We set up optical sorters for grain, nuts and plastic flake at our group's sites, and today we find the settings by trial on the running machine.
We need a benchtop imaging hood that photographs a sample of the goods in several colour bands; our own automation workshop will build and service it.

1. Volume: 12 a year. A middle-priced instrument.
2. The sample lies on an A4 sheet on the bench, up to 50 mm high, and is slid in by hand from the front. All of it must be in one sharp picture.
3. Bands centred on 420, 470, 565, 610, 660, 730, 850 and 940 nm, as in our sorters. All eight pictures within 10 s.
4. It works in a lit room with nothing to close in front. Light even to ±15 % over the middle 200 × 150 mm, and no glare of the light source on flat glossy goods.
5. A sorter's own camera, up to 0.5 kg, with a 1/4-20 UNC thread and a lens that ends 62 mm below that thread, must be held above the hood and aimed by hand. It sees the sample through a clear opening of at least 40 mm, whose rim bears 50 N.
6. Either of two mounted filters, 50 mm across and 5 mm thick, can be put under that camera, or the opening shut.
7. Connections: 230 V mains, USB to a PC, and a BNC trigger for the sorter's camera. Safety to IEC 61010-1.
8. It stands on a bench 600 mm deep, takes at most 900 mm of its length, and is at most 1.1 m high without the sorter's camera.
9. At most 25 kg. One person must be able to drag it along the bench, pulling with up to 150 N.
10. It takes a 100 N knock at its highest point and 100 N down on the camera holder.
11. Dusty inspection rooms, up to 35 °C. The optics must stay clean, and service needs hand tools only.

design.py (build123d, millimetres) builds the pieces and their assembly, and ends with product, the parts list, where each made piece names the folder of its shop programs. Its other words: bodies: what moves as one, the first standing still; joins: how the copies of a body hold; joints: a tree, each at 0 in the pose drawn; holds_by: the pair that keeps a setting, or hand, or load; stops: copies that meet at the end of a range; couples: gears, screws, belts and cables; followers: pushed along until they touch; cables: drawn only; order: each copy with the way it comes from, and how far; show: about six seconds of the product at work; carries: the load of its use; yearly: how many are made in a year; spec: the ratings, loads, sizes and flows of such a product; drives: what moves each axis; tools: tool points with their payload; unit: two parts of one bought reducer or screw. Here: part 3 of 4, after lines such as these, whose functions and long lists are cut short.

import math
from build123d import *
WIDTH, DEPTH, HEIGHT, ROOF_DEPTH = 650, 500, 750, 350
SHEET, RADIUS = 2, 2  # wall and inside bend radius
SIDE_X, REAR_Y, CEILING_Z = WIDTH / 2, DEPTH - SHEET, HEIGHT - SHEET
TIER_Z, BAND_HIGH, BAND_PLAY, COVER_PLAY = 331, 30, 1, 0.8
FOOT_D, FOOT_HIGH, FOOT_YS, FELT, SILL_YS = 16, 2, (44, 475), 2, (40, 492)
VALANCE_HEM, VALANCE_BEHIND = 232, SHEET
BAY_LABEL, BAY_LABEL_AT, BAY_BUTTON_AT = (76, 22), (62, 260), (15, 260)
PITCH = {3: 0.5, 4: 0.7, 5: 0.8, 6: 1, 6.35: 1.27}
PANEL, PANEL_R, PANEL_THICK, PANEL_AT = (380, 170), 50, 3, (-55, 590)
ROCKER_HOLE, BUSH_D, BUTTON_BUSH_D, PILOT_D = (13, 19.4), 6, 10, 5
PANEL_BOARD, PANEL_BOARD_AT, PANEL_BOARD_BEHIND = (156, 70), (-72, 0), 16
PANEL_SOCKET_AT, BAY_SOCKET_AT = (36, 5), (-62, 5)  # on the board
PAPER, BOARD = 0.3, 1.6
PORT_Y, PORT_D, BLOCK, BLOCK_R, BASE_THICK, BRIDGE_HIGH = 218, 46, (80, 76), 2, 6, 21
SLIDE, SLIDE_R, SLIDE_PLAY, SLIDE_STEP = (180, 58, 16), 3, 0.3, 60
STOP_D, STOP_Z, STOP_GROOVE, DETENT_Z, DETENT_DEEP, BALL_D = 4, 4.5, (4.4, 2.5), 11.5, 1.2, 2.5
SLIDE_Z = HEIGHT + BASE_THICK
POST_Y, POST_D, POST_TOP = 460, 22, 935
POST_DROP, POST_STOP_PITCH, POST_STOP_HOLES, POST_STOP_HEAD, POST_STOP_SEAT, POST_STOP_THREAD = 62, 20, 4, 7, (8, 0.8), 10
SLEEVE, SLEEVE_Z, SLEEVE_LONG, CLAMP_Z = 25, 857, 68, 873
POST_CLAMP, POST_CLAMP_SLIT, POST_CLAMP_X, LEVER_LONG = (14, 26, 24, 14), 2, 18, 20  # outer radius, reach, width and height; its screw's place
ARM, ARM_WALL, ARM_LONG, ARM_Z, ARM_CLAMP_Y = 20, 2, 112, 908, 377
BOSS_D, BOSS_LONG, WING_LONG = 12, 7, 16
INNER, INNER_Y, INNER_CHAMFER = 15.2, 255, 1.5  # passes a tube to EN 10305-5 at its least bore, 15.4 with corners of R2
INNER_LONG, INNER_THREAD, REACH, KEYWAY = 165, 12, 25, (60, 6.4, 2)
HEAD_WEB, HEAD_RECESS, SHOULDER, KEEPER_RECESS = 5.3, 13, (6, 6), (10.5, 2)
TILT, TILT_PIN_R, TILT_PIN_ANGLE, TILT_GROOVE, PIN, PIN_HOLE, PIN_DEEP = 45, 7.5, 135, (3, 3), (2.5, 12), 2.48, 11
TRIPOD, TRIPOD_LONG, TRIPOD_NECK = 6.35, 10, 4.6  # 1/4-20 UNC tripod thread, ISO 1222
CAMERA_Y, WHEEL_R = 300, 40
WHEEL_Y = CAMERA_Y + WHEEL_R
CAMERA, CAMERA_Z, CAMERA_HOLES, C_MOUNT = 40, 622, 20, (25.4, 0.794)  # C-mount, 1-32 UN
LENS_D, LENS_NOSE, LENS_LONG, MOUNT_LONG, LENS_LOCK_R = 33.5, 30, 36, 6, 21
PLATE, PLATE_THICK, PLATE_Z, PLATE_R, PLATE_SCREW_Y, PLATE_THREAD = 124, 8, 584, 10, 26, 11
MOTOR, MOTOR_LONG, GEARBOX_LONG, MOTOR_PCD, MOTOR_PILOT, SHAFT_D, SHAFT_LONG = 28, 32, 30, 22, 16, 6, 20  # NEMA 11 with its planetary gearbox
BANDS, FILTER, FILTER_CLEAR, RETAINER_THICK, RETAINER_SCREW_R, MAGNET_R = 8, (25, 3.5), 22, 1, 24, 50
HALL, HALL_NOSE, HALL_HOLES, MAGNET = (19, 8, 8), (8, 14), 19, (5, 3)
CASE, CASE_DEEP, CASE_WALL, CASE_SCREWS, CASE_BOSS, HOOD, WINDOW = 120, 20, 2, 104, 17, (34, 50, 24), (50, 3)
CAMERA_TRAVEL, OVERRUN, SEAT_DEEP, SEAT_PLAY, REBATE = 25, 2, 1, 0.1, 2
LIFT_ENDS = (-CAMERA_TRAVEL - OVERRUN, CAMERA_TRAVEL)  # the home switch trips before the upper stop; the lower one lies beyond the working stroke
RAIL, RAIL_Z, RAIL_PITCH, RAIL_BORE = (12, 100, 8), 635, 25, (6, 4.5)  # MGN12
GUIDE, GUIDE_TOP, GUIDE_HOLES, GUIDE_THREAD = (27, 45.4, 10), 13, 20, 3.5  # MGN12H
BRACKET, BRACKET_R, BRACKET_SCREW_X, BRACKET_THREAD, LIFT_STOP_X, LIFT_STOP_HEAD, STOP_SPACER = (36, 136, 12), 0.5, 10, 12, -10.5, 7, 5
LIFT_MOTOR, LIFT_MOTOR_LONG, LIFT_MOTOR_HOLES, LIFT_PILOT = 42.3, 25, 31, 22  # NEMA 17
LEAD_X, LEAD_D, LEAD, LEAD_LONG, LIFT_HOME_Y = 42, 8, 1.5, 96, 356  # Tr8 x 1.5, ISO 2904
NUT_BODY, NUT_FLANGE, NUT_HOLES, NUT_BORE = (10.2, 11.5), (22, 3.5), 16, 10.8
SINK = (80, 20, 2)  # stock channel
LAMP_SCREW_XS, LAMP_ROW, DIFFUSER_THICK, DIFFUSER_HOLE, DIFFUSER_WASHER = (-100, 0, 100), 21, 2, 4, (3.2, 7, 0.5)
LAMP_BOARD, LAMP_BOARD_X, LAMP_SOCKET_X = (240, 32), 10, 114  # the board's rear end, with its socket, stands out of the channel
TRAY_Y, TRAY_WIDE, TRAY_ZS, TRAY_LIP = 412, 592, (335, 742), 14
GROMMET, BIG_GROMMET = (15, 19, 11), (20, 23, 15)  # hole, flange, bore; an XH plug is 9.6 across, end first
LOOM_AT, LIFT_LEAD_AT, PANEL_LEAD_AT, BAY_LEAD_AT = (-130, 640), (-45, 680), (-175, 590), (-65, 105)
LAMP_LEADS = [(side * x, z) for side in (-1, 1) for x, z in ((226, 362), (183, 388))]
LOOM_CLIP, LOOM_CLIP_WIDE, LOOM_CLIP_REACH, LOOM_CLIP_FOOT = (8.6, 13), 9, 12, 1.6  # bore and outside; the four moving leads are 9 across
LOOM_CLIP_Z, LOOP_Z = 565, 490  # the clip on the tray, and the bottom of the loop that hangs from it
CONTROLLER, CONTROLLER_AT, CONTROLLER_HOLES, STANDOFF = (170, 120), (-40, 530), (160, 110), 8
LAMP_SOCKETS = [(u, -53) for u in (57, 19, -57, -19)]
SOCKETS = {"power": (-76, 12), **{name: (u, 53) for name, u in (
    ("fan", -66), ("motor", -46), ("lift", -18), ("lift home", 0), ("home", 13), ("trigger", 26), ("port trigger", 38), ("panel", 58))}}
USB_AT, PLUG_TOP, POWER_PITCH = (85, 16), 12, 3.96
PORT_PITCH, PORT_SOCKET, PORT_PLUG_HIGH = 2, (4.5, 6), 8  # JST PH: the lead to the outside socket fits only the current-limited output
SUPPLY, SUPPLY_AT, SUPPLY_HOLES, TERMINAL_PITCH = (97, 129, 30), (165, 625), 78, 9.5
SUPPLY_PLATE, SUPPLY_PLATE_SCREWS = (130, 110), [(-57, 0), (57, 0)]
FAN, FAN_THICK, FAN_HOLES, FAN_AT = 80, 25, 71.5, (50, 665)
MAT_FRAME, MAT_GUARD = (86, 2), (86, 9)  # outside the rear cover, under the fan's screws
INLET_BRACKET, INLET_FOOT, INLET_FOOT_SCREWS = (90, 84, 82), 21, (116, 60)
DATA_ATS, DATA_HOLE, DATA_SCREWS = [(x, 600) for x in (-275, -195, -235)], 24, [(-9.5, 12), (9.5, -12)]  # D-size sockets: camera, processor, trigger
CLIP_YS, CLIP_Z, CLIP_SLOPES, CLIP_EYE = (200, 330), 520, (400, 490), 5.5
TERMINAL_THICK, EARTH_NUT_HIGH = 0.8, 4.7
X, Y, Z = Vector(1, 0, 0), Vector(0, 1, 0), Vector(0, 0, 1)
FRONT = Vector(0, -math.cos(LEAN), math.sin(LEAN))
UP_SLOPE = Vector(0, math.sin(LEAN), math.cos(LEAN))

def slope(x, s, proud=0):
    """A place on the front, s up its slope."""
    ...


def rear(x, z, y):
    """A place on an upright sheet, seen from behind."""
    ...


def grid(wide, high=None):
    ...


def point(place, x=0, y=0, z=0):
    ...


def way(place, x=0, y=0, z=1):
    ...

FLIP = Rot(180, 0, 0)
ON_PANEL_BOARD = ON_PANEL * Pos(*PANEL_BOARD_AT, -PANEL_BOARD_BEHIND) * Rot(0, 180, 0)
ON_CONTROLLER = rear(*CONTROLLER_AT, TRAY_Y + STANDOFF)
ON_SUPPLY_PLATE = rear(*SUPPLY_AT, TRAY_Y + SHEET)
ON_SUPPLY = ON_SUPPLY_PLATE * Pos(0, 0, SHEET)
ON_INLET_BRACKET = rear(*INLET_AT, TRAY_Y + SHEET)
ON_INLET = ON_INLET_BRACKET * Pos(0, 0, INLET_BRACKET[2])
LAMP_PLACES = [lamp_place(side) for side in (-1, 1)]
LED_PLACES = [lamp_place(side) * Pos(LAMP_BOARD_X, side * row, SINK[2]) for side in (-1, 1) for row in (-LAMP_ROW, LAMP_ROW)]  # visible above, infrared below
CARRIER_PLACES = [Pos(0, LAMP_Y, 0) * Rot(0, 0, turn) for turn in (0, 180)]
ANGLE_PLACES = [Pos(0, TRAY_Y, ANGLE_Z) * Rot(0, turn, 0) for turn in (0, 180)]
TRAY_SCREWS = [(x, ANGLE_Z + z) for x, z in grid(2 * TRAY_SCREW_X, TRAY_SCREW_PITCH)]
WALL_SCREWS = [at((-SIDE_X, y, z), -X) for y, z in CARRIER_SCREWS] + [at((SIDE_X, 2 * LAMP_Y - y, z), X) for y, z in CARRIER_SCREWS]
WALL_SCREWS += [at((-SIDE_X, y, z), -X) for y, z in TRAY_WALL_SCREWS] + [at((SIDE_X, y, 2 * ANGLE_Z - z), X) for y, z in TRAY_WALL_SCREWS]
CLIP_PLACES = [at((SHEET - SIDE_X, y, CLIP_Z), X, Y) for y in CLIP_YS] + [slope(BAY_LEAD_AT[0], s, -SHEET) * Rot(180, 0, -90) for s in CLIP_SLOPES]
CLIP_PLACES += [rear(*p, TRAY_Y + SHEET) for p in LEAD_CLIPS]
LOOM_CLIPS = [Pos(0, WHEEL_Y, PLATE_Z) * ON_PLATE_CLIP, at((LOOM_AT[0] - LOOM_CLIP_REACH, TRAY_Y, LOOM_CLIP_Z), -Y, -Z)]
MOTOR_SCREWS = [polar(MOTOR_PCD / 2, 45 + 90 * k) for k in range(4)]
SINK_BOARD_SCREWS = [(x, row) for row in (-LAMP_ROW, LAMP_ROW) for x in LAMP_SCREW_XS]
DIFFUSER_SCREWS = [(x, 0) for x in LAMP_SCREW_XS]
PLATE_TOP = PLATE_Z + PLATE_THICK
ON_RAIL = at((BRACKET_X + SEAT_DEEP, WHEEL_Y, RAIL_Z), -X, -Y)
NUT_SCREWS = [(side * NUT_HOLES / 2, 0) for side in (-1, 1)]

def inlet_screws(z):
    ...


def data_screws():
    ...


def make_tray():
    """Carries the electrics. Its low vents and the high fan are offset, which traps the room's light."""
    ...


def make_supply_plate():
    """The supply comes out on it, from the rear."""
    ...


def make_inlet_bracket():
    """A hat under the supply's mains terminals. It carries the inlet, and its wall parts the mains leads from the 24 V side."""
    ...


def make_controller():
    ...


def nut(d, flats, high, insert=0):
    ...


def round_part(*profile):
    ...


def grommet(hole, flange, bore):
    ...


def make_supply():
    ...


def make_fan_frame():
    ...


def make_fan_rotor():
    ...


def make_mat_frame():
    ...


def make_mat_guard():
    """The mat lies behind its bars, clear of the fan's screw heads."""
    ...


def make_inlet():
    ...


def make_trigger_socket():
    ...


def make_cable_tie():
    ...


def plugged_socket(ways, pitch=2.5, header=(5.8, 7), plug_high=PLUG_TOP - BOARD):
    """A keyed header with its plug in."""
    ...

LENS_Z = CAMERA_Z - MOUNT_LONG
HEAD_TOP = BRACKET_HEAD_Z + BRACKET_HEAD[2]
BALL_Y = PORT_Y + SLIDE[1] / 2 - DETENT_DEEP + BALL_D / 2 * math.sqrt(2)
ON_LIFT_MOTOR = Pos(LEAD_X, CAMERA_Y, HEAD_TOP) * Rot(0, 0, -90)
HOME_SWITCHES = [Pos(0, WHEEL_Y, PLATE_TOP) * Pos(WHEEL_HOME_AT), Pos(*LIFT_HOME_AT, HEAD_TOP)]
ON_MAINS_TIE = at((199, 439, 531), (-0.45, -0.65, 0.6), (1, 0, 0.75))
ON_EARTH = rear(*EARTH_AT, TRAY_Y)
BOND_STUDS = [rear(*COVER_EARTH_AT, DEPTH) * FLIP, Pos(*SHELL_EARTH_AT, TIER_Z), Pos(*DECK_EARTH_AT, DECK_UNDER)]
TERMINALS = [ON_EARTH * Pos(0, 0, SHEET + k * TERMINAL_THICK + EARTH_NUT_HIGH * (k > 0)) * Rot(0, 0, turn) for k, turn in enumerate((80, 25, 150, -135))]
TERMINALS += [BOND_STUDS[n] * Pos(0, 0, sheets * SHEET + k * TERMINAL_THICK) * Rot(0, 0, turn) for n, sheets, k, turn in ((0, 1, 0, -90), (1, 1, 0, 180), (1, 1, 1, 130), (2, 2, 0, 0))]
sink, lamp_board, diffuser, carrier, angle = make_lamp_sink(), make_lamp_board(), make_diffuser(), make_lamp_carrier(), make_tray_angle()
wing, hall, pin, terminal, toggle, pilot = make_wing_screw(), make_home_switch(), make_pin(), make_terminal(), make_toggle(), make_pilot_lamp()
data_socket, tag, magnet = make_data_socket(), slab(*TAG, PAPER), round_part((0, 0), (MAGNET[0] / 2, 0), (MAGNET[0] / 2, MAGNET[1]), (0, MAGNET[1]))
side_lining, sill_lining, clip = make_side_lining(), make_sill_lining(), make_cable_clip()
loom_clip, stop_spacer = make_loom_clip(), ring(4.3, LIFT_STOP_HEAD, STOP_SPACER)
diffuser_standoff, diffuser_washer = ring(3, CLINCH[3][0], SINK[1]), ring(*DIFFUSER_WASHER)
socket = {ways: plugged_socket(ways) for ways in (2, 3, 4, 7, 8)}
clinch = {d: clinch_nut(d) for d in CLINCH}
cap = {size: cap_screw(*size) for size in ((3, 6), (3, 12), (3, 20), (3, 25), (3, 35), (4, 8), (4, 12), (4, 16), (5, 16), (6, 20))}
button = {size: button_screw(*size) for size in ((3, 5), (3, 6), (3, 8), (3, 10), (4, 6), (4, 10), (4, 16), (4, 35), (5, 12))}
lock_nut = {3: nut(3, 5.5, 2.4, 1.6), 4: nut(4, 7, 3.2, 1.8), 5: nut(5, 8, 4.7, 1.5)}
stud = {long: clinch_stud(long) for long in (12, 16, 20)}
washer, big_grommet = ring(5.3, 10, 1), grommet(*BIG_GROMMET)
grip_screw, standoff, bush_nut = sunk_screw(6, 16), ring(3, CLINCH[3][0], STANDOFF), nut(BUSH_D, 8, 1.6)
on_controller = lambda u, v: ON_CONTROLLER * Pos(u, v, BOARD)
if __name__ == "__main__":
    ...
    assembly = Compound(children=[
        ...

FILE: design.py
        Pos(0, CAMERA_Y, PLATE_Z - CASE_DEEP - HOOD[2] - WINDOW[1]) * round_part((0, 0), (WINDOW[0] / 2, 0), (WINDOW[0] / 2, WINDOW[1]), (0, WINDOW[1])),  # Window-1
        *[Pos(x, WHEEL_Y + y, PLATE_Z - CASE_DEEP) * FLIP * cap[3, 25] for x, y in grid(CASE_SCREWS)],  # Case screw

        *[place * carrier for place in CARRIER_PLACES],  # Lamp carrier
        *[lamp * sink for lamp in LAMP_PLACES],  # Lamp sink
        *[place * lamp_board for place in LED_PLACES[0::2]],  # Visible LED board
        *[place * lamp_board for place in LED_PLACES[1::2]],  # Infrared LED board
        *[place * Pos(LAMP_SOCKET_X, 0, BOARD) * Rot(0, 0, 90) * socket[7] for place in LED_PLACES],  # Lamp socket
        *[lamp * Pos(*p, SINK[2] + BOARD) * button[3, 8] for lamp in LAMP_PLACES for p in SINK_BOARD_SCREWS],  # Lamp board screw
        *[lamp * Pos(*p, -SHEET) * FLIP * clinch[3] for lamp in LAMP_PLACES for p in SINK_BOARD_SCREWS],  # Lamp nut
        *[lamp * Pos(p) * diffuser_standoff for lamp in LAMP_PLACES for p in DIFFUSER_SCREWS],  # Diffuser standoff
        *[lamp * Pos(0, 0, SINK[1]) * diffuser for lamp in LAMP_PLACES],  # Diffuser
        *[lamp * Pos(*p, SINK[1] + DIFFUSER_THICK) * diffuser_washer for lamp in LAMP_PLACES for p in DIFFUSER_SCREWS],  # Diffuser washer
        *[lamp * Pos(*p, SINK[1] + DIFFUSER_THICK + DIFFUSER_WASHER[2]) * button[3, 8] for lamp in LAMP_PLACES for p in DIFFUSER_SCREWS],  # Lamp screw
        *[place * button[3, 8] for place in WALL_SCREWS],  # Wall screw
        *[place * Pos(0, 0, -2 * SHEET) * FLIP * clinch[3] for place in WALL_SCREWS],  # Wall nut

        *[place * angle for place in ANGLE_PLACES],  # Tray angle
        Location() * make_tray(),  # Tray-1
        *[rear(*p, TRAY_Y - SHEET) * FLIP * clinch[4] for p in TRAY_SCREWS],  # Tray nut
        *[rear(*p, TRAY_Y + SHEET) * button[4, 10] for p in TRAY_SCREWS],  # Tray screw
        Pos(*BAY_LEAD_AT, TIER_Z - SHEET) * grommet(*GROMMET),  # Grommet-1
        *[rear(*p, TRAY_Y) * big_grommet for p in [*LAMP_LEADS, PANEL_LEAD_AT, LOOM_AT, LIFT_LEAD_AT]],  # Loom grommet
        *[ON_CONTROLLER * Pos(*p, -STANDOFF) * standoff for p in grid(*CONTROLLER_HOLES)],  # Standoff
        ON_CONTROLLER * make_controller(),  # Controller-1
        *[on_controller(*p) * button[3, 6] for p in grid(*CONTROLLER_HOLES)],  # Controller screw
        *[on_controller(*p) * socket[7] for p in LAMP_SOCKETS],  # Seven way socket
        on_controller(*SOCKETS["power"]) * plugged_socket(2, POWER_PITCH),  # Power socket-1
        *[on_controller(*SOCKETS[name]) * socket[4] for name in ("motor", "lift")],  # Four way socket
        *[on_controller(*SOCKETS[name]) * socket[3] for name in ("home", "lift home")],  # Three way socket
        *[on_controller(*SOCKETS[name]) * socket[2] for name in ("fan", "trigger")],  # Two way socket
        ON_PANEL_BOARD * Pos(*BAY_SOCKET_AT, BOARD) * socket[2],  # Two way socket-3
        on_controller(*SOCKETS["port trigger"]) * plugged_socket(2, PORT_PITCH, PORT_SOCKET, PORT_PLUG_HIGH),  # Port socket-1
        on_controller(*SOCKETS["panel"]) * socket[8],  # Eight way socket-1
        ON_PANEL_BOARD * Pos(*PANEL_SOCKET_AT, BOARD) * socket[8],  # Eight way socket-2
        ON_SUPPLY * make_supply(),  # Supply-1
        *[ON_SUPPLY * Pos(0, end * SUPPLY_HOLES / 2, -SHEET) * FLIP * button[3, 5] for end in (-1, 1)],  # Supply screw
        ON_SUPPLY_PLATE * make_supply_plate(),  # Supply plate-1
        *[ON_SUPPLY_PLATE * Pos(*p, -SHEET) * FLIP * clinch[4] for p in SUPPLY_PLATE_SCREWS],  # Tray nut
        *[ON_SUPPLY * Pos(p) * button[4, 10] for p in SUPPLY_PLATE_SCREWS],  # Tray screw
        ON_EARTH * stud[20],  # Earth stud-1
        *[place * stud[12] for place in BOND_STUDS],  # Bond stud
        *[place * terminal for place in TERMINALS],  # Earth terminal
        TERMINALS[0] * Pos(0, 0, TERMINAL_THICK) * nut(5, 8, EARTH_NUT_HIGH),  # Mains earth nut-1
        *[TERMINALS[k] * Pos(0, 0, TERMINAL_THICK) * lock_nut[5] for k in (3, 4, 6, 7)],  # Earth nut
        rear(*FAN_AT, REAR_Y - FAN_THICK) * FLIP * make_fan_frame(),  # Fan frame-1
        rear(*FAN_AT, REAR_Y - FAN_THICK) * FLIP * make_fan_rotor(),  # Fan rotor-1
        rear(*FAN_AT, DEPTH) * make_mat_frame(),  # Mat frame-1
        rear(*FAN_AT, DEPTH + MAT_FRAME[1]) * make_mat_guard(),  # Mat guard-1
        *[rear(*FAN_AT, DEPTH + MAT_FRAME[1]) * Pos(p) * button[4, 35] for p in grid(FAN_HOLES)],  # Fan screw
        *[rear(*FAN_AT, REAR_Y - FAN_THICK) * Pos(p) * FLIP * lock_nut[4] for p in grid(FAN_HOLES)],  # Fan nut
        ON_INLET_BRACKET * make_inlet_bracket(),  # Inlet bracket-1
        *[ON_INLET_BRACKET * Pos(*p, -SHEET) * FLIP * clinch[4] for p in grid(*INLET_FOOT_SCREWS)],  # Tray nut
        *[ON_INLET_BRACKET * Pos(*p, SHEET) * button[4, 10] for p in grid(*INLET_FOOT_SCREWS)],  # Tray screw
        ON_INLET * make_inlet(),  # Mains inlet-1
        *[ON_INLET * place * button[3, 10] for place in inlet_screws(2)],  # Inlet screw
        *[ON_INLET * place * FLIP * lock_nut[3] for place in inlet_screws(-SHEET)],  # Inlet nut
        ON_MAINS_TIE * make_cable_tie(),  # Cable tie-1
        *[rear(*p, REAR_Y) * data_socket for p in DATA_ATS[:2]],  # Data socket
        rear(*DATA_ATS[2], REAR_Y) * make_trigger_socket(),  # Trigger socket-1
        *[place * button[3, 6] for place in data_screws()],  # Socket screw
        *[place * clip for place in CLIP_PLACES],  # Cable clip
        *[place * loom_clip for place in LOOM_CLIPS],  # Loom clip
        *[place * Pos(0, 0, LOOM_CLIP_FOOT) * button[4, 10] for place in LOOM_CLIPS],  # Clip screw
        LOOM_CLIPS[1] * Pos(0, 0, -SHEET) * FLIP * clinch[4],  # Tray nut-11
    ])


# ---------------------------------------------------------------- product

def made(name, material, finish, **more):
    return {name: {"folder": name.lower().replace(" ", "_"), "material": material, "finish": finish, **more}}


def bought(name, what, finish=None, **more):
    return {name: {"bought": what, **({"finish": finish} if finish else {}), **more}}


def thread(male, d, pitch, start, end):
    return {"male": male, "d": d, "pitch": pitch, "from": list(start), "to": list(end)}


def copies(name, first, last=None):
    """Name-1 to Name-first, or Name-first to Name-last."""
    return [f"{name}-{k}" for k in (range(first, last + 1) if last else range(1, first + 1))]


def put(what, way=None, travel=20, **more):
    return {"put": [what] if isinstance(what, str) else what, **({"from": list(way), "travel": travel} if way else {}), **more}


def group(name, *steps):
    return {"group": name, "steps": list(steps)}


def joined(kind, pieces, to):
    return [[piece, to, kind] for piece in pieces]


def cable(d, finish, *stops):
    """Stops are (point, direction) on the frame, or (point, direction, body)."""
    return {"d": d, "finish": finish, "through": [[stop[2] if len(stop) > 2 else "frame", list(Vector(stop[0])), list(Vector(stop[1]).normalized())] for stop in stops]}


SHEET_AL, PLATE_AL, TURNING_STEEL = "aluminium 5052-H32", "aluminium 6061-T6", "free-cutting steel 11SMnPb30"
WHITE, BLACK, MATT, ANODISED = "#ebe9e6 paint", "#161618 paint", "#0e0e10 paint", "#18181a anodised"

# Polyester needle felt whose fibre is spun with carbon black, never dyed felt: it reflects under 5% from 400 to 1000 nm. Each roll is checked at 940 nm.
LINING = "carbon black felt"
# Through the gearbox the wheel's 2.1e-4 kg m2 is 9 times the rotor's 9e-7. It always indexes one way, which takes up the backlash.
STEPPER = "stepper motor NEMA 11 x 32, 1.8 deg, 0.67 A, 0.06 N m holding, with planetary gearbox 5.18:1"
# The screw's lead angle is 3.8 degrees: it holds the carriage with the power off.
LIFT = "stepper motor NEMA 17 x 25, 1.8 deg, 0.7 A, 0.13 N m holding, with lead screw Tr8 x 1.5 and flanged nut"
BALL_GUIDE = "miniature linear ball guide MGN12H, rail 100"
# The lens sees 320 x 240 from 600 away, and at f/4 is sharp over 75 of depth. Focus and iris are set once, on the bench, and locked.
LENS = "C-mount lens 16 mm f/1.4 with lock screws, corrected 400 to 1000 nm"
FAN_UNIT = "fan 80 x 25 with brushless motor, 24 V 1.5 W"
MAT_UNIT = "filter for an 80 mm fan, with snap-on guard and washable mat"
PLUNGER = "ball plunger M4 x 9, 6 N, with locking patch"

pieces = {
    **made("Lower left", SHEET_AL, WHITE, inside=MATT), **made("Lower right", SHEET_AL, WHITE, inside=MATT), **made("Lower back", SHEET_AL, WHITE, inside=MATT),
    **made("Side lining", "felt", LINING), **made("Rear lining", "felt", LINING), **made("Sill lining", "felt", LINING),
    **made("Lug", SHEET_AL, WHITE), **made("Grip", TURNING_STEEL, "blackened steel"), **made("Band", SHEET_AL, BLACK), **made("Valance", SHEET_AL, MATT),
    **made("Bay label", "ABS", "white plastic"), **made("Legend strip", "ABS", "white plastic"),
    **made("Upper shell", SHEET_AL, WHITE, inside=MATT), **made("Roof", SHEET_AL, WHITE, inside=MATT), **made("Stiffener", "aluminium 6063-T6", MATT),
    **made("Rear cover", SHEET_AL, WHITE, inside=MATT), **made("Panel", SHEET_AL, ANODISED), **made("Panel board", "FR4", "green plastic"),
    **made("Port base", PLATE_AL, ANODISED), **made("Port bridge", PLATE_AL, ANODISED), **made("Collar", PLATE_AL, ANODISED), **made("Filter slide", PLATE_AL, ANODISED),
    **made("Post", TURNING_STEEL, "blackened steel"), **made("Post flange", SHEET_AL, WHITE), **made("Post cap", PLATE_AL, ANODISED),
    **made("Post backing", SHEET_AL, "aluminium"),
    **made("Sleeve", "mild steel S235", WHITE), **made("Post clamp", "mild steel S235", WHITE), **made("Arm tube", "mild steel S235", WHITE), **made("Clamp boss", "mild steel S235", WHITE),
    **made("Inner arm", PLATE_AL, "aluminium"), **made("Head", PLATE_AL, ANODISED),
    **made("Bracket head", PLATE_AL, ANODISED), **made("Camera bracket", PLATE_AL, ANODISED), **made("Carriage", PLATE_AL, ANODISED),
    # Dyed blacks are bright in the near infrared, so all round the filters is painted with carbon black
    **made("Wheel plate", PLATE_AL, MATT), **made("Filter disc", PLATE_AL, MATT), **made("Filter retainer", SHEET_AL, MATT), **made("Wheel cover", "PA12", MATT),
    **made("Lamp carrier", SHEET_AL, MATT), **made("Lamp sink", "aluminium 6063-T6", "aluminium"), **made("Diffuser", "acrylic", "#f4f4f0 plastic"),
    **made("Visible LED board", "FR4", "white plastic"), **made("Infrared LED board", "FR4", "white plastic"),
    **made("Tray angle", SHEET_AL, MATT), **made("Tray", SHEET_AL, MATT), **made("Supply plate", SHEET_AL, "aluminium"), **made("Controller", "FR4", "green plastic"),
    **made("Inlet bracket", SHEET_AL, "aluminium"),

    **bought("Camera", "monochrome camera 2/3 inch, C-mount, USB 3, 5 V 3 W, with locking plugs", "#30343a paint", grams=110,
             threads=[thread(False, *C_MOUNT, (0, 0, 0), (0, 0, MOUNT_LONG))]
             + [thread(False, 3, 0.5, (CAMERA / 2, y, MOUNT_LONG + CAMERA / 2 + z), (CAMERA / 2 - 6, y, MOUNT_LONG + CAMERA / 2 + z)) for y, z in grid(CAMERA_HOLES)]),
    **bought("Lens", LENS, BLACK, grams=60, threads=[thread(True, *C_MOUNT, (0, 0, 0), (0, 0, 4))]), **bought("Focus ring", LENS, "dark grey paint", grams=8),
    **bought("Stepper stator", STEPPER, "dark grey paint", grams=190, threads=[thread(False, 3, 0.5, (*p, 0), (*p, 5)) for p in MOTOR_SCREWS]),
    **bought("Stepper rotor", STEPPER, "steel", grams=30),
    **bought("Lift stator", LIFT, "dark grey paint", grams=120, threads=[thread(False, 3, 0.5, (*p, 0), (*p, 5)) for p in grid(LIFT_MOTOR_HOLES)]),
    **bought("Lift rotor", LIFT, "steel", grams=65),
    **bought("Lead nut", LIFT, "brass", grams=12, threads=[thread(False, 3, 0.5, (*p, 0), (*p, NUT_FLANGE[1])) for p in NUT_SCREWS]),
    **bought("Guide rail", BALL_GUIDE, "steel", grams=65),
    **bought("Guide block", BALL_GUIDE, "steel", grams=54, threads=[thread(False, 3, 0.5, (*p, GUIDE_TOP), (*p, GUIDE_TOP - GUIDE_THREAD)) for p in grid(GUIDE_HOLES)]),
    **bought("Home switch", "Hall-effect switch 5 V 5 mA, flange mount, with keyed plug", "black plastic", grams=4), **bought("Magnet", f"MAGNET {MAGNET[0]}x{MAGNET[1]}"),
    **bought("Band filter", "band-pass filter 25 x 3.5 in its aluminium ring, 40 nm wide, one each of 420, 470, 565, 610, 660, 730, 850 and 940 nm", "#5a7fb0 plastic", material="glass", grams=4),  # coated glass
    **bought("Slide filter", "infrared cut or pass filter 50 x 5 in its aluminium ring", "#27324a plastic", material="glass", grams=22),  # coated glass
    **bought("Plunger", PLUNGER, "blackened steel", threads=[thread(True, 4, 0.7, (0, 0, 0), (0, 0, 9))]), **bought("Plunger ball", PLUNGER, "steel"),
    **bought("Supply", "enclosed power supply 230 V to 24 V 108 W, with terminal cover", "aluminium", grams=340,
             threads=[thread(False, 3, 0.5, (0, end * SUPPLY_HOLES / 2, 0), (0, end * SUPPLY_HOLES / 2, 5)) for end in (-1, 1)]),
    **bought("Mains inlet", "IEC C14 inlet 250 V with two-pole switch and 2 A slow fuse, shrouded tabs", "black plastic", grams=30),
    **bought("Data socket", "USB feed-through socket, D size", "black plastic", grams=20, threads=[thread(False, 3, 0.5, (*p, 0), (*p, -4)) for p in DATA_SCREWS]),
    **bought("Trigger socket", "insulated BNC socket, D size, with lead", "black plastic", grams=20, threads=[thread(False, 3, 0.5, (*p, 0), (*p, -4)) for p in DATA_SCREWS]),
    **bought("Cable clip", "self-adhesive cable clip for 5 mm", "black plastic", material="PA6"), **bought("Cable tie", "cable tie 2.5", "black plastic", material="PA6"),
    **bought("Loom clip", "rubber-lined P-clip DIN 3016 for 8 mm, band 9, M4", "black rubber", grams=5), **bought("Stop spacer", f"steel spacer M4, {LIFT_STOP_HEAD} x {STOP_SPACER}", "zinc steel"),
    **bought("Diffuser standoff", f"STANDOFF M3x{SINK[1]}"), **bought("Diffuser washer", "NYLON M3"),
    **bought("Fan frame", FAN_UNIT, "black plastic", grams=55), **bought("Fan rotor", FAN_UNIT, "black plastic", grams=25),
    **bought("Mat frame", MAT_UNIT, "black plastic", grams=6), **bought("Mat guard", MAT_UNIT, "black plastic", grams=15),
    **bought("Window", f"glass window {WINDOW[0]} x {WINDOW[1]}, anti-reflection coated for 400 to 1000 nm", "#27324a plastic", material="glass", grams=15),  # coated glass
    **bought("Rocker switch", "snap-in rocker switch 6 A, board pins", "black plastic", grams=5),
    **bought("Toggle switch", "miniature toggle switch 2 A, board pins", "chrome", grams=5, threads=[thread(True, BUSH_D, 0.75, (0, 0, -PANEL_THICK), (0, 0, 5))]),
    **bought("Potentiometer", "potentiometer 10 k, 9 mm, knurled 4 mm shaft", "steel", grams=5, threads=[thread(True, BUSH_D, 0.75, (0, 0, -PANEL_THICK), (0, 0, 3))]),
    **bought("Knob", "push-on skirted knob 20 for a 4 mm shaft", "#8a6a30 plastic", material="ABS", grams=2),
    **bought("Bush nut", "panel nut M6 x 0.75", "chrome", threads=[thread(False, BUSH_D, 0.75, (0, 0, 0), (0, 0, 1.6))]),
    **bought("Button nut", "panel nut M10 x 0.75", "chrome", threads=[thread(False, BUTTON_BUSH_D, 0.75, (0, 0, 0), (0, 0, 2))]),
    **bought("Start button", "push button switch 1 A, board pins", "#a82424 plastic", grams=4, threads=[thread(True, BUTTON_BUSH_D, 0.75, (0, 0, 0), (0, 0, -PANEL_BOARD_BEHIND))]),
    **bought("Bay button", "push button switch 1 A, with lead", "#4a1612 plastic", grams=5, threads=[thread(True, BUTTON_BUSH_D, 0.75, (0, 0, 0), (0, 0, -20))]),
    **bought("Power lamp", "green LED 5 mm 10 mA on its spacer", "#3c5a34 plastic", grams=1), **bought("Ready lamp", "amber LED 5 mm 10 mA on its spacer", "#a86a30 plastic", grams=1),
    **bought("Busy lamp", "red LED 5 mm 10 mA on its spacer", "#5a1c1c plastic", grams=1),
    **{f"{word} way socket": {"bought": f"JST XH header with keyed plug, {ways} ways, 3 A", "finish": "#eee8d8 plastic", "grams": 1}
       for word, ways in (("Two", 2), ("Three", 3), ("Four", 4), ("Seven", 7), ("Eight", 8))},
    **bought("Power socket", "JST VH header with keyed plug, 2 ways, 10 A", "#eee8d8 plastic", grams=2),
    **bought("Port socket", "JST PH header with keyed plug, 2 ways, 2 A", "#eee8d8 plastic", grams=1),
    **bought("Lamp socket", "JST XH header with keyed plug, 7 ways, 3 A", "#eee8d8 plastic", grams=1),
    **bought("Earth terminal", "tinned crimp ring terminal M5, toothed", "zinc steel", material="copper", grams=1),
    **bought("Grommet", "grommet for a 15 mm hole", "black rubber", material="rubber"), **bought("Loom grommet", "grommet for a 20 mm hole", "black rubber", material="rubber"),
    **bought("Grip plug", "ribbed tube plug 25", "black rubber", material="TPE"), **bought("Foot", f"FOOT {FOOT_D}x{FOOT_HIGH}"),
    **bought("Note", "sticky note", "#ece4b4 plastic", material="card"), **bought("Tag", "small sticky note", "#ece4b4 plastic", material="card"),
    **bought("Wing screw", "wing screw DIN 316 M6 x 16", "zinc steel", threads=[thread(True, 6, 1, (0, 0, 0), (0, 0, -WING_LONG))]),
    **bought("Clamp lever", "adjustable clamping lever 45, M6 x 20", "black plastic", grams=35, threads=[thread(True, 6, 1, (0, 0, 0), (0, 0, -LEVER_LONG))]),
    **bought("Tilt screw", "shoulder screw ISO 7379 6 x 6, M5, with locking patch", "blackened steel", threads=[thread(True, 5, 0.8, (0, 0, -SHOULDER[1]), (0, 0, -SHOULDER[1] - 9.5))]),
    **bought("Tripod screw", "captive socket screw 1/4-20 UNC x 10", "stainless steel", threads=[thread(True, TRIPOD, PITCH[TRIPOD], (0, 0, -HEAD_WEB), (0, 0, -TRIPOD_LONG))]),  # goes into the sorter's camera
    **bought("Keeper", "retaining washer for a captive 1/4 inch screw", "black rubber", material="rubber"),
    **bought("Wave washer", "DIN137 M6", "blackened steel"), **bought("Post washer", "large washer ISO 7093 M6", "zinc steel"), **bought("Leg washer", "ISO7089 M5"),
    **bought("Pin", f"hardened dowel pin ISO 8734 {PIN[0]} x {PIN[1]}", "steel", material="bearing steel 100Cr6"),
    **bought("Standoff", f"STANDOFF M3x{STANDOFF}"), **bought("Earth stud", "STUD M5x20"), **bought("Bond stud", "STUD M5x12"), **bought("Mains earth nut", "ISO4032 M5"),
    **bought("Leg stud", "STUD M5x12", WHITE), **bought("Lug stud", "STUD M5x16", WHITE),  # zinc plated; only their flush heads are coated, with the shell
    **bought("Wall screw", "ISO7380 M3x8", "steel"), **bought("Panel screw", "ISO7380 M4x10", "stainless steel"), **bought("Cap screw", "ISO10642 M5x16", "blackened steel"),
    **{name: {"bought": size} for size, names in {
        "ISO7380 M3x5": ("Supply screw",), "ISO7380 M3x6": ("Retainer screw", "Controller screw", "Socket screw"), "ISO7380 M3x8": ("Lamp board screw", "Lamp screw"),
        "ISO7380 M3x10": ("Inlet screw",), "ISO4762 M4x8": ("Post stop",),
        "ISO7380 M4x6": ("Reach stop",), "ISO7380 M4x10": ("Cover screw", "Tray screw", "Clip screw"), "ISO7380 M4x16": ("Bracket bolt",), "ISO7380 M4x35": ("Fan screw",),
        "ISO7380 M5x12": ("Tier screw",), "ISO4762 M3x6": ("Locating screw",),
        "ISO4762 M3x12": ("Motor screw", "Guide screw", "Rail screw", "Switch screw", "Pinch screw"), "ISO4762 M3x20": ("Camera screw",), "ISO4762 M3x25": ("Case screw",), "ISO4762 M3x35": ("Nut screw",),
        "ISO4762 M4x12": ("Plate screw",), "ISO4762 M4x16": ("Port screw", "Lift stop"), "ISO4762 M5x16": ("Bracket screw",), "ISO4762 M6x20": ("Post screw",),
        "ISO10642 M6x16": ("Grip screw",), "ISO4026 M3x4": ("Hub screw",), "ISO4026 M4x10": ("Slide stop",),
        "ISO10511 M3": ("Inlet nut",), "ISO10511 M4": ("Fan nut",), "ISO7040 M5": ("Earth nut", "Lug nut", "Leg nut"),
        "CLINCH M3": ("Wall nut", "Locating nut", "Lamp nut"), "CLINCH M4": ("Cover nut", "Panel nut", "Tray nut", "Bracket nut"),
        "CLINCH M5": ("Deck nut", "Tier nut", "Corner nut")}.items() for name in names},
}

LED_BOARDS = ["Visible LED board-1", "Infrared LED board-1", "Visible LED board-2", "Infrared LED board-2"]
CONTROLLER_SOCKETS = [*copies("Seven way socket", 4), "Power socket-1", *copies("Four way socket", 2), *copies("Three way socket", 2), *copies("Two way socket", 2), "Port socket-1", "Eight way socket-1"]
PANEL_PARTS = ["Power lamp-1", "Ready lamp-1", "Busy lamp-1", *copies("Toggle switch", 2), "Potentiometer-1"]
PANEL_SOCKETS = ["Two way socket-3", "Eight way socket-2"]

joins = [
    *joined("weld", ["Lower left-1", "Lower right-1"], "Lower back-1"), ["Roof-1", "Upper shell-1", "weld"],  # spot welds through the laps
    *joined("weld", copies("Stiffener", 2), "Roof-1"),  # TIG fillets
    *joined("weld", ["Arm tube-1", "Clamp boss-1", "Post clamp-1"], "Sleeve-1"), ["Clamp boss-2", "Arm tube-1", "weld"],
    *joined("glue", [*copies("Foot", 2), "Side lining-1", "Sill lining-1"], "Lower left-1"), ["Rear lining-1", "Lower back-1", "glue"],
    *joined("glue", [*copies("Foot", 3, 4), "Side lining-2", "Sill lining-2"], "Lower right-1"),
    *joined("glue", ["Legend strip-1", "Note-1", "Tag-1", "Tag-2"], "Panel-1"), ["Tag-3", "Legend strip-1", "glue"], ["Bay label-1", "Valance-1", "glue"],
    *joined("glue", copies("Slide filter", 2), "Filter slide-1"),  # silicone
    *joined("glue", copies("Cable clip", 4), "Upper shell-1"), *joined("glue", copies("Cable clip", 5, 8), "Tray-1"),
    ["Collar-1", "Port bridge-1", "glue"],  # retaining compound
    # The pins, the slide and reach stops and the hub, retainer, motor, post and grip screws also take a drop of locking compound
    ["Grip plug-1", "Grip-1", "press"], ["Grip plug-2", "Grip-2", "press"], ["Keeper-1", "Tripod screw-1", "press"], ["Knob-1", "Potentiometer-1", "press"],
    ["Pin-1", "Inner arm-1", "press"], *joined("press", copies("Pin", 2, 3), "Bracket head-1"),
    ["Magnet-1", "Filter disc-1", "glue"], ["Magnet-2", "Carriage-1", "glue"],
    ["Window-1", "Wheel cover-1", "glue"], ["Mat guard-1", "Mat frame-1", "press"],
    *joined("press", ["Corner nut-1", *copies("Leg stud", 2), *copies("Lug stud", 2)], "Lower left-1"),
    *joined("press", ["Corner nut-2", *copies("Leg stud", 3, 4), *copies("Lug stud", 3, 4)], "Lower right-1"),
    *joined("press", copies("Deck nut", 2), "Band-1"), ["Bond stud-3", "Lower back-1", "press"], *joined("press", copies("Cover nut", 7, 8), "Roof-1"),
    *joined("press", [*copies("Tier nut", 7), *copies("Cover nut", 6), *copies("Panel nut", 6), *copies("Locating nut", 2), "Bond stud-2"], "Upper shell-1"),
    *joined("press", copies("Bracket nut", 2), "Stiffener-1"), *joined("press", copies("Bracket nut", 3, 4), "Stiffener-2"),
    *joined("press", copies("Wall nut", 3) + copies("Lamp nut", 6), "Lamp carrier-1"), *joined("press", copies("Wall nut", 4, 6) + copies("Lamp nut", 7, 12), "Lamp carrier-2"),
    *joined("press", copies("Diffuser standoff", 3), "Lamp sink-1"), *joined("press", copies("Diffuser standoff", 4, 6), "Lamp sink-2"),
    *joined("press", copies("Wall nut", 7, 9) + copies("Tray nut", 2), "Tray angle-1"), *joined("press", copies("Wall nut", 10, 12) + copies("Tray nut", 3, 4), "Tray angle-2"),
    *joined("press", [*copies("Standoff", 4), "Earth stud-1", *copies("Tray nut", 5, 11)], "Tray-1"), ["Bond stud-1", "Rear cover-1", "press"],
    *joined("solder", CONTROLLER_SOCKETS, "Controller-1"), *joined("solder", [*PANEL_PARTS, *PANEL_SOCKETS, "Rocker switch-1", "Start button-1"], "Panel board-1"),
    *[[socket, board, "solder"] for socket, board in zip(copies("Lamp socket", 4), LED_BOARDS)],
]


def lamp_steps(n):
    """Each board's screws pass through the channel into the carrier's nuts."""
    up, inward, boards = way(LAMP_PLACES[n - 1]), X * (3 - 2 * n), (2 * n - 1, 2 * n)
    three, six = lambda name: copies(name, 3 * n - 2, 3 * n), lambda name: copies(name, 6 * n - 5, 6 * n)
    return [*[group(f"LED board {k}", put(LED_BOARDS[k - 1]), put(f"Lamp socket-{k}", up)) for k in boards],
            group(f"sink {n}", put(f"Lamp sink-{n}"), put(three("Diffuser standoff"), -up, 25)),
            group(f"lamp {n}", put(f"Lamp carrier-{n}"), put(three("Wall nut"), inward), put(six("Lamp nut"), -up, 10), put(f"@sink {n}", up),
                  *[put(f"@LED board {k}", up, 30) for k in boards], put(six("Lamp board screw"), up, 30),
                  put(f"Diffuser-{n}", up), put(three("Diffuser washer"), up), put(three("Lamp screw"), up))]


# Shells and arm are coated once their clinch parts are in and their welds are made
order = [
    *[group(side, put(f"Lower {side}-1"), put(f"Corner nut-{n}", -Z, 10), put(copies("Leg stud", 2 * n - 1, 2 * n), FRONT), put(copies("Lug stud", 2 * n - 1, 2 * n), out))
      for n, side, out in ((1, "left", -X), (2, "right", X))],
    group("lower shell", put("Lower back-1"), put("Bond stud-3", -Z), put("@left", -Y, 30), put("@right", -Y, 30)),
    put("@lower shell"), put("Lug-1", X, 100), put("Lug-2", -X, 100), put(copies("Lug nut", 2), X, 70), put(copies("Lug nut", 3, 4), -X, 70),
    put("Rear lining-1", -Z, 330), put(copies("Foot", 4), -Z), put(copies("Grip", 2), Z), put(copies("Grip screw", 2), -Z), put(copies("Grip plug", 2), Z),
    put("Side lining-1", X, 130), put("Side lining-2", -X, 130), put("Sill lining-1", X, 60), put("Sill lining-2", -X, 60),
    group("deck", put("Band-1"), put(copies("Deck nut", 2), Z), put("Grommet-1", Z, 10)),
    put("@deck", Z, 40), put(copies("Tier screw", 2), -Z),

    *lamp_steps(1), *lamp_steps(2),
    group("wheel", put("Filter disc-1"), put("Magnet-1", Z), put(copies("Band filter", BANDS), Z), put("Filter retainer-1", Z), put(copies("Retainer screw", 4), Z)),
    group("cover", put("Wheel cover-1"), put("Window-1", -Z)),
    group("wheel unit", put("Wheel plate-1"), put(["Stepper stator-1", "Stepper rotor-1"], Z, 30), put(copies("Motor screw", 4), -Z), put("Home switch-1", Z),
          put(copies("Switch screw", 2), Z), put("@wheel", -Z), put("Hub screw-1", X, 60), put("@cover", -Z, 25), put(copies("Case screw", 4), -Z, 30)),
    group("camera", put("Camera-1"), put(["Lens-1", "Focus ring-1"], -Z, 10)),
    group("carriage", put("Carriage-1"), put("Magnet-2", Z)),
    group("column", put("Camera bracket-1"), put(["Guide rail-1", "Guide block-1"], -X),
          *[put(copies("Rail screw", n, n + 1), -X, aside={"Guide block-1": [0, 0, z]}) for n, z in ((1, CAMERA_TRAVEL), (3, -CAMERA_TRAVEL))],
          put(copies("Stop spacer", 2), -X), put(copies("Lift stop", 2), -X)),
    group("camera unit", put("Bracket head-1"), put(copies("Pin", 2, 3), Z), put(["Lift stator-1", "Lift rotor-1", "Lead nut-1"], Z, LEAD_LONG + 5), put(copies("Motor screw", 5, 8), -Z),
          put("Home switch-2", Z), put(copies("Switch screw", 3, 4), Z), put("@column", -Z), put(copies("Bracket screw", 2), Z),
          put("@carriage", -Z, 110), put(copies("Guide screw", 4), -X), put(copies("Nut screw", 2), -Z, 40),
          put("@camera", -X), put(copies("Camera screw", 4), X, 60), put("@wheel unit", -Z, 80), put(copies("Plate screw", 2), X, 45),
          put("Loom clip-1", -X), put("Clip screw-1", -X)),
    group("slide", put("Filter slide-1"), put(copies("Slide filter", 2), Z)),
    group("port", put("Port bridge-1"), put("Collar-1", Z)),
    group("controller", put("Controller-1"), put(CONTROLLER_SOCKETS, Y)),
    group("supply", put("Supply plate-1"), put("Supply-1", Y), put(copies("Supply screw", 2), -Y)),
    group("inlet", put("Inlet bracket-1"), put("Mains inlet-1", Y, 35), put(copies("Inlet screw", 2), Y), put(copies("Inlet nut", 2), -Y, 90)),
    group("tray", put("Tray-1"), put([*copies("Standoff", 4), "Earth stud-1", *copies("Tray nut", 5, 10)], -Y, 25),
          put([*copies("Loom grommet", 7), *copies("Cable clip", 5, 8), "Tray nut-11"], Y, 10),
          put("@controller", Y), put(copies("Controller screw", 4), Y), put("@supply", Y), put(copies("Tray screw", 5, 6), Y),
          *[put(piece, Y, 25) for piece in ("Earth terminal-1", "Mains earth nut-1", *copies("Earth terminal", 2, 4), "Earth nut-1")],
          put("@inlet", Y, 30), put(copies("Tray screw", 7, 10), Y, 90), put("Cable tie-1", in_place="tied")),
    *[group(f"angle {n}", put(f"Tray angle-{n}"), put(copies("Wall nut", 3 * n + 4, 3 * n + 6), X * (3 - 2 * n)), put(copies("Tray nut", 2 * n - 1, 2 * n), -Y)) for n in (1, 2)],
    *[group(f"stiffener {n}", put(f"Stiffener-{n}"), put(copies("Bracket nut", 2 * n - 1, 2 * n), path=[[0, 0, 5], [0, 20, 0]])) for n in (1, 2)],
    group("roof", put("Roof-1"), put(copies("Cover nut", 7, 8), -Y), put("@stiffener 1", -Z, 30), put("@stiffener 2", -Z, 30)),
    group("upper tier", put("Upper shell-1"), put(copies("Tier nut", 3), path=[[0, 0, 5], [0, 30, 0], [0, 0, -20]]),
          *[put(copies("Tier nut", n, n + 1), path=[[0, 0, 5], [x, 0, 0], [0, 0, -20]]) for n, x in ((4, 30), (6, -30))],
          put(copies("Cover nut", 6), -Y), put(copies("Panel nut", 6), -FRONT), put("Bond stud-2", -Z), put("Locating nut-1", X), put("Locating nut-2", -X),
          put("@roof", UP_SLOPE, 45), put("Locating screw-1", -X), put("Locating screw-2", X),
          put(copies("Cable clip", 2), X, 40), put(copies("Cable clip", 3, 4), Y, 420),
          put("Port base-1", Z), put("@port", Z), put(copies("Port screw", 4), -Z), put("@slide", X, 140), put("Slide stop-1", Y), put(["Plunger-1", "Plunger ball-1"], Y),
          put("Post flange-1", Z), put("Post-1", Z), put("Post backing-1", -Z), put("Post washer-1", -Z), put("Post screw-1", -Z), put("Post stop-1", Y),
          put("@camera unit", -Z, 430), put(copies("Bracket bolt", 4), -Z, 400),
          put("@angle 1", path=[[40, 0, 0], [0, 0, -400]]), put("@angle 2", path=[[-40, 0, 0], [0, 0, -400]]),
          put(copies("Wall screw", 7, 9), -X), put(copies("Wall screw", 10, 12), X),
          put("@tray", path=[[0, 5, 0], [0, 0, -420]]), put(copies("Tray screw", 4), Y), put("Loom clip-2", -Y), put("Clip screw-2", -Y)),
    put("@upper tier", Z, 30),
    group("valance", put("Valance-1"), put("Bay label-1", FRONT), put("Bay button-1", FRONT, 25), put("Button nut-1", -FRONT, 25)),
    put("@valance", path=[list(-FRONT * 14), [0, 0, -335]]),
    *[put(f"{piece}-{n}", path=[list(-FRONT * 12), [x, 0, -150], [0, -500, 0]]) for piece in ("Leg washer", "Leg nut") for n, x in ((1, 40), (2, 120), (3, -40), (4, -120))],
    *[put(screws, path=[[0, 0, -150], [x, 0, 0], [0, -500, 0]])
      for screws, x in ((copies("Tier screw", 3, 4), 30), ("Tier screw-5", -30), (copies("Tier screw", 6, 7), 80), (copies("Tier screw", 8, 9), -80))],
    *[put(piece, path=[[0, 0, 20], [x, 0, 0], [0, 90, 0]])
      for piece, x in (("Tier screw-10", 40), *((piece, -40) for piece in ("Tier screw-11", *copies("Earth terminal", 6, 7), "Earth nut-3", "Earth terminal-8", "Earth nut-4")))],
    *[put(f"@lamp {n}", path=[[x, 0, 0], [0, 0, -190], [0, -450, 0]]) for n, x in ((1, 70), (2, -70))],  # through the bay, once the tier screws over them are in
    put(copies("Wall screw", 3), -X), put(copies("Wall screw", 4, 6), X),

    group("rear cover", put("Rear cover-1"), put("Bond stud-1", Y), put("Earth terminal-5", -Y), put("Earth nut-2", -Y), put(["Fan frame-1", "Fan rotor-1"], -Y),
          put("Mat frame-1", Y), put(copies("Fan screw", 4), Y, 40), put(copies("Fan nut", 4), -Y), put("Mat guard-1", Y), put([*copies("Data socket", 2), "Trigger socket-1"], -Y), put(copies("Socket screw", 6), Y)),
    put("@rear cover", Y, 50), put(copies("Cover screw", 8), Y),
    group("panel board", put("Panel board-1"), put(PANEL_PARTS, FRONT), put(PANEL_SOCKETS, -FRONT)),
    group("panel", put("Panel-1"), put("Legend strip-1", FRONT), put(["Rocker switch-1", "Start button-1"], FRONT), put("Button nut-2", -FRONT), put("@panel board", -FRONT, 25),
          put(copies("Bush nut", 3), FRONT), put("Knob-1", FRONT)),
    put("@panel", FRONT, 40), put(copies("Panel screw", 6), FRONT),
    group("arm", put("Sleeve-1"), put(["Arm tube-1", "Clamp boss-1"], -Y), put("Clamp boss-2", -Z), put("Post clamp-1", -Z)),
    group("inner arm", put("Inner arm-1"), put("Pin-1", -Y), put("Head-1", -Y), put("Wave washer-1", -Y), put("Tilt screw-1", -Y, 25), put("Pinch screw-1", -Z),
          put("Tripod screw-1", Y), put("Keeper-1", -Y)),
    put("@arm", Z, 105), put("Post cap-1", Z), put("Cap screw-1", Z), put("Wing screw-1", -Y), put("Clamp lever-1", Y, 25), put("@inner arm", -Y, 95), put("Reach stop-1", X), put("Wing screw-2", -Z),
    put(["Note-1", *copies("Tag", 3)], FRONT),
]


def socket_top(place):
    return point(ON_CONTROLLER, *place, PLUG_TOP)


def lamp_lead(k):
    """From its board, up through the deck's opening and a grommet of the tray."""
    (x, z), end, side, clip = LAMP_LEADS[k], socket_top(LAMP_SOCKETS[k]), -1 if k > 1 else 1, point(CLIP_PLACES[4 + k], z=CLIP_EYE)
    plug = point(LED_PLACES[k], LAMP_SOCKET_X, 0, PLUG_TOP)
    return cable(4, "black rubber", (plug, way(LED_PLACES[k])), (plug + Vector(side * 34, 0, -2), (side, 0, 0.7)), ((x, TRAY_Y - 32, z - 30), Z), ((x, TRAY_Y, z), Y),
                 ((x + (clip.X - x) / 4, 440, z + (clip.Z - z) / 2.5), (side, 0, 1.3)), (clip, X * side), (end + Vector(-side * 10, 20, -18), (side, 0.3, 1.5)), (end, -Y))


def loom_lead(d, start, seat, *onward, hole=LOOM_AT):
    """From the camera unit through its place in a grommet of the tray."""
    x, z = hole[0] + seat[0], hole[1] + seat[1]
    return cable(d, "black rubber", *start, ((x, TRAY_Y - 12, z), Y), ((x, TRAY_Y + 6, z), Y), *onward)


def moving_lead(d, start, lay, seat, *onward):
    """Clamped on the wheel plate and on the tray. Only the loop of R60 between the two clips flexes; lay is the lead's place in the bundle, inward and sideways."""
    a, b = (point(clip, 0, LOOM_CLIP_REACH, LOOM_CLIP[1] / 2) for clip in LOOM_CLIPS)
    along = Vector(b.X - a.X, b.Y - a.Y).normalized()
    inward, aside = along * lay[0], Z.cross(along) * lay[1]
    bottom = Vector((a.X + b.X) / 2, (a.Y + b.Y) / 2, LOOP_Z + lay[0]) + aside
    on_carriage = [(*stop, "carriage") for stop in (*start, *((a + inward + aside + Z * z, -Z) for z in (8, -8)))]
    on_tray = [*((b - inward + aside + Z * z, Z) for z in (-8, 8)), ((LOOM_AT[0] + seat[0], TRAY_Y - 32 - seat[1], LOOM_AT[1] - 20), Z)]
    return loom_lead(d, [*on_carriage, (bottom, along), *on_tray], seat, *onward)


def over(place, side=-1):
    """Down into a socket at the controller's upper edge."""
    return (socket_top(place) + Vector(side * 8, 20, 20), (-side * 0.4, 0, -1)), (socket_top(place), -Y)


def slack(x, y, z, r, up=1):
    """The head of a loop that lets panel or rear cover stand on the desk with its leads on: it runs to the left if r is positive."""
    return ((x + r, y, z), Z * up), ((x, y, z + abs(r) * up), -X * r), ((x - r, y, z), -Z * up)


def barrel(k):
    return point(TERMINALS[k], 19, 0, 2.2), way(TERMINALS[k], 1, 0, 0)


def into(stop):
    return stop[0], -stop[1]


def supply_terminal(k):
    """L, N, earth, 0 V, 0 V, +24 V, +24 V, from the inlet's side."""
    return point(ON_SUPPLY, (k - 3) * TERMINAL_PITCH, -SUPPLY[1] / 2, 12), -Z


def inlet_tab(x, z):
    return point(ON_INLET, x, z, -30), -Y


def data_plug(k):
    """Up into the back of a socket in the rear cover."""
    end = point(rear(*DATA_ATS[k], DEPTH), 0, 0, -28)
    return (end + Vector(0, -20, -22), Z), (end, Y)


CAMERA_TOP = CAMERA_Z + CAMERA + 18
MOTOR_PLUG_Z = PLATE_TOP + GEARBOX_LONG + MOTOR_LONG - 6
EARTH = "#6aa82c rubber"

# Mains, 230 V 0.4 A: inlet (two-pole switch, 2 A slow fuse) to the supply, by two short leads that are tied together inside the earthed inlet bracket. Its switch is the stop.
# Earth: inlet to the tray's stud, under a nut of its own; from there to the supply, and to bare studs in rear cover, upper shell and lower shell.
# The lower shell's stud passes through the deck, and its terminal bears on the deck. Both faces of the deck and the lip under it are masked bare there.
# 24 V 4.5 A: supply to the controller (2 A fuse); it feeds the fan (0.06 A) and the 5 V converter.
# Switched 24 V, 1.5 A at most: through the panel's rocker, which cuts both steppers and the lamps.
# A divider shows it to A0. When it falls the processor drops the run, disables both drivers and takes both positions as lost; it homes, the lift upward, before the next move.
# 5 V 0.5 A, behind a diode that keeps USB out of the converter: processor, two shift registers, driver logic, home switches, thermistors, panel.
# Wheel and lift steppers (0.7 A a phase): an A4988 driver and a four-way lead each. Their Hall switches: three-way leads to D12 and D8.
# D11 and D7 enable the drivers, which pull-ups keep off until then. The lift is live only while it moves, the wheel only during a run.
# Triggers: two-way leads, switched by D13 for the camera, and by D9 for the rear cover's BNC socket, which serves a camera on the roof stand.
# That lead has the only PH plug, so it can't be swapped with the camera's or the fan's.
# Lamps: sixteen regulated sinks of 53 mA, one a string, switched in pairs by the first shift register; seven-way leads, with the thermistors on A4 to A7.
# Panel and bay button: eight-way lead to A2, A3 and the second shift register, which also sets the steppers' directions.
# Camera and processor each have a USB lead to the rear cover.
cables = [
    *[lamp_lead(k) for k in range(4)],
    moving_lead(4.5, [((0, CAMERA_Y - 6, CAMERA_TOP), Z), ((-34, CAMERA_Y - 4, CAMERA_TOP + 24), -X), ((-68, CAMERA_Y - 2, CAMERA_TOP - 14), -Z)], (0, 2.25), (-3.3, 3.3),
                ((-152, 442, 618), (-0.3, 0, -1)), *slack(-218, 436, 490, 57, -1), *data_plug(0)),
    moving_lead(3, [((0, CAMERA_Y + 9, CAMERA_TOP), Z), ((-28, CAMERA_Y + 4, CAMERA_TOP + 18), -X), ((-58, CAMERA_Y - 2, CAMERA_TOP - 20), (-0.2, 0, -1))], (-3, 0), (-3.3, -3.3),
                ((-112, 446, 622), (1, 0, -0.4)), *over(SOCKETS["trigger"])),
    moving_lead(4, [((-MOTOR / 2 - 7, WHEEL_Y, MOTOR_PLUG_Z), -X), ((-54, WHEEL_Y - 16, MOTOR_PLUG_Z - 10), (-0.7, -1, -0.8))], (0, -2.5), (3.3, -3.3),
                ((-90, 460, 636), X), *over(SOCKETS["motor"])),
    moving_lead(3, [(point(HOME_SWITCHES[0], -HALL[0] / 2, 0, 5), -X), (point(HOME_SWITCHES[0], -28, -4, 20), (0, -0.4, 1)), (point(HOME_SWITCHES[0], -25, -22, 31), -Y)], (3, 0), (3.3, 3.3),
                ((-100, 448, 648), X), *over(SOCKETS["home"])),
    loom_lead(4, [(point(ON_LIFT_MOTOR, -LIFT_MOTOR / 2 - 7, 0, LIFT_MOTOR_LONG - 6), Y), ((20, 345, 737), -X), ((-30, 362, 708), (-0.5, 0.4, -1))], (3, 0),
              ((-36, 438, 655), (0.2, 0, -1)), *over(SOCKETS["lift"]), hole=LIFT_LEAD_AT),
    loom_lead(3, [(point(HOME_SWITCHES[1], -HALL[0] / 2, 0, 5), -X), ((10, LIFT_HOME_Y, 722), -X), ((-40, 370, 700), (-0.5, 0.6, -1))], (-3, 0),
              ((-48, 438, 655), -Z), *over(SOCKETS["lift home"]), hole=LIFT_LEAD_AT),
    cable(3, "black rubber", (point(ON_CONTROLLER, *SOCKETS["port trigger"], BOARD + PORT_PLUG_HIGH), Y), (socket_top(SOCKETS["port trigger"]) + Vector(-22, 42, -14), (-1, 0, -0.7)),
          *slack(-188, 474, 470, 47, -1), *data_plug(2)),
    cable(5, "grey rubber", (point(ON_PANEL_BOARD, *PANEL_SOCKET_AT, PLUG_TOP), -FRONT), ((-150, 185, 610), (-1, 0, 0.9)), ((-225, 172, 650), -X), ((-298, 158, 565), (-0.4, 0, -1)),
          *[(point(place, z=CLIP_EYE), Y) for place in CLIP_PLACES[:2]], ((-250, 368, 550), (1, 0, 0.6)), ((PANEL_LEAD_AT[0], TRAY_Y - 10, PANEL_LEAD_AT[1]), Y),
          ((PANEL_LEAD_AT[0], TRAY_Y + 8, PANEL_LEAD_AT[1]), Y), ((-130, 458, 586), X), (socket_top(SOCKETS["panel"]), -Y)),
    cable(3, "black rubber", (point(slope(*BAY_BUTTON_AT, -VALANCE_BEHIND - 20)), -FRONT), ((-25, 102, 268), (-1, 0, 0.7)), ((*BAY_LEAD_AT, TIER_Z - 12), Z),
          ((*BAY_LEAD_AT, TIER_Z + 10), Z), *[(point(place, z=CLIP_EYE), UP_SLOPE) for place in CLIP_PLACES[2:4]], ((-65, 135, 515), Y), *slack(-88, 162, 465, 23, -1),
          ((-78, 178, 556), Z), (point(ON_PANEL_BOARD, *BAY_SOCKET_AT, PLUG_TOP), FRONT)),
    cable(4, "black rubber", (point(ON_CONTROLLER, *USB_AT, 8), -X), ((-150, 446, 520), (0, 0.4, -1)), *slack(-173, 456, 440, 22, -1), *data_plug(1)),
    cable(3, "black rubber", (point(rear(*FAN_AT, REAR_Y), -30, -FAN / 2, -8), -Z), *slack(58, 480, 490, 22, -1), (socket_top(SOCKETS["fan"]) + Vector(4, 26, -20), Z),
          (socket_top(SOCKETS["fan"]), -Y)),
    *[cable(2.4, colour, supply_terminal(k), (supply_terminal(k)[0] + Vector(-25, 8, -drop), -X), (socket_top(SOCKETS["power"]) + Vector(22, 22, 20 - drop), -X),
            (socket_top(SOCKETS["power"]) + X * x, -Y)) for k, x, drop, colour in ((5, 2, 18, "red rubber"), (4, -2, 24, "black rubber"))],
    *[cable(2.6, colour, inlet_tab(-7 * side, 12), (point(ON_MAINS_TIE, 1.3 * side), way(ON_MAINS_TIE)), into(supply_terminal(k)))
      for k, side, colour in ((0, 1, "brown rubber"), (1, -1, "blue rubber"))],
    cable(2.6, EARTH, inlet_tab(0, -12), ((204, 446, 510), (0, -0.6, 1)), ((218, 434, 522), X), ((234, 426, 500), -Z), into(barrel(0))),
    cable(2.6, EARTH, barrel(1), ((186, 424, 475), (-0.5, 0, 1)), into(supply_terminal(2))),
    cable(2.6, EARTH, barrel(2), ((278, 436, 480), Z), ((278, 445, 640), Z), ((278, 463, 658), Y), ((278, 481, 640), -Z), into(barrel(4))),
    cable(2.6, EARTH, barrel(3), ((266, 434, 392), -Z), ((268, 437, 354), -Z), into(barrel(5))),
    cable(2.6, EARTH, barrel(6), ((292, 466, 348), (0, 1, 0.2)), ((297, 484, 341), (-0.4, 0.5, -0.6)), into(barrel(7))),
]

product = {
    "name": "Benchtop multispectral imaging hood",
    "yearly": 12,
    "pieces": pieces,
    "bodies": {
        "frame": ["Lower back-1"],
        "arm": ["Sleeve-1", "Post clamp-1", "Clamp lever-1", "Arm tube-1", *copies("Clamp boss", 2), *copies("Wing screw", 2), "Reach stop-1"],
        "inner arm": ["Inner arm-1", "Pin-1", "Tilt screw-1", "Wave washer-1"],
        "head": ["Head-1", "Pinch screw-1", "Tripod screw-1", "Keeper-1"],
        "slide": ["Filter slide-1", *copies("Slide filter", 2)],
        "detent": ["Plunger ball-1"],
        "carriage": ["Carriage-1", "Guide block-1", *copies("Guide screw", 4), "Lead nut-1", *copies("Nut screw", 2), "Magnet-2", "Camera-1", *copies("Camera screw", 4), "Lens-1",
                     "Wheel plate-1", *copies("Plate screw", 2), "Stepper stator-1", *copies("Motor screw", 4), "Home switch-1", *copies("Switch screw", 2),
                     "Wheel cover-1", "Window-1", *copies("Case screw", 4), "Loom clip-1", "Clip screw-1"],
        "lift rotor": ["Lift rotor-1"],
        "wheel": ["Stepper rotor-1", "Filter disc-1", *copies("Band filter", BANDS), "Filter retainer-1", *copies("Retainer screw", 4), "Magnet-1", "Hub screw-1"],
        "focus ring": ["Focus ring-1"],
        "fan rotor": ["Fan rotor-1"],
    },
    "joins": joins,

    "joints": [
        {"name": "post", "type": "turn-slide", "on": "frame", "moves": "arm", "at": [0, POST_Y, SLEEVE_Z], "axis": [0, 0, 1],
         "range": [-POST_DROP, POST_TOP - SLEEVE_Z - SLEEVE_LONG], "holds_by": ["Wing screw-1", "Post-1"]},
        {"name": "reach", "type": "slide", "on": "arm", "moves": "inner arm", "at": [0, ARM_CLAMP_Y, ARM_Z], "axis": [0, -1, 0], "range": [-REACH, REACH], "holds_by": ["Wing screw-2", "Inner arm-1"]},
        {"name": "tilt", "type": "hinge", "on": "inner arm", "moves": "head", "at": [0, INNER_Y, ARM_Z], "axis": [0, 1, 0], "range": [-TILT, TILT], "holds_by": ["Head-1", "Tilt screw-1"]},
        {"name": "filter slide", "type": "slide", "on": "frame", "moves": "slide", "at": [0, PORT_Y, SLIDE_Z + SLIDE[2] / 2], "axis": [1, 0, 0], "range": [-SLIDE_STEP, SLIDE_STEP],
         "holds_by": ["Plunger ball-1", "Filter slide-1"]},
        {"name": "detent", "type": "slide", "on": "frame", "moves": "detent", "at": [0, BALL_Y, SLIDE_Z + DETENT_Z], "axis": [0, 1, 0], "range": [0, 0.8]},
        {"name": "camera height", "type": "slide", "on": "frame", "moves": "carriage", "at": list(point(ON_RAIL, z=RAIL[2])), "axis": [0, 0, 1], "range": list(LIFT_ENDS)},
        {"name": "lift rotor", "type": "hinge", "on": "frame", "moves": "lift rotor", "at": [LEAD_X, CAMERA_Y, HEAD_TOP], "axis": [0, 0, 1]},
        {"name": "filter wheel", "type": "hinge", "on": "carriage", "moves": "wheel", "at": [0, WHEEL_Y, PLATE_TOP], "axis": [0, 0, 1]},
        {"name": "focus", "type": "hinge", "on": "carriage", "moves": "focus ring", "at": [0, CAMERA_Y, LENS_Z - 16], "axis": [0, 0, 1], "range": [-90, 90], "holds_by": ["Focus ring-1", "Lens-1"]},
        {"name": "fan", "type": "hinge", "on": "frame", "moves": "fan rotor", "at": [FAN_AT[0], REAR_Y - 15, FAN_AT[1]], "axis": [0, 1, 0]},
    ],
    "stops": [
        {"joint": "post.slide", "at": -POST_DROP, "between": ["Post clamp-1", "Post stop-1"]},
        {"joint": "post.slide", "at": POST_TOP - SLEEVE_Z - SLEEVE_LONG, "between": ["Sleeve-1", "Post cap-1"]},
        *[{"joint": joint, "at": end * limit, "between": pair} for end in (-1, 1) for joint, limit, pair in (
            ("reach", REACH, ["Inner arm-1", "Reach stop-1"]), ("tilt", TILT, ["Head-1", "Pin-1"]),
            ("filter slide", SLIDE_STEP, ["Filter slide-1", "Slide stop-1"]))],
        *[{"joint": "camera height", "at": end, "between": ["Guide block-1", stop]} for end, stop in zip(LIFT_ENDS, copies("Lift stop", 2))],
    ],
    "couples": [{"follows": "lift rotor", "drive": "camera height", "ratio": -360 / LEAD, "between": ["Lift rotor-1", "Lead nut-1"], "unit": True}],
    "followers": [{"joint": "detent", "between": ["Plunger ball-1", "Filter slide-1"], "toward": -1}],
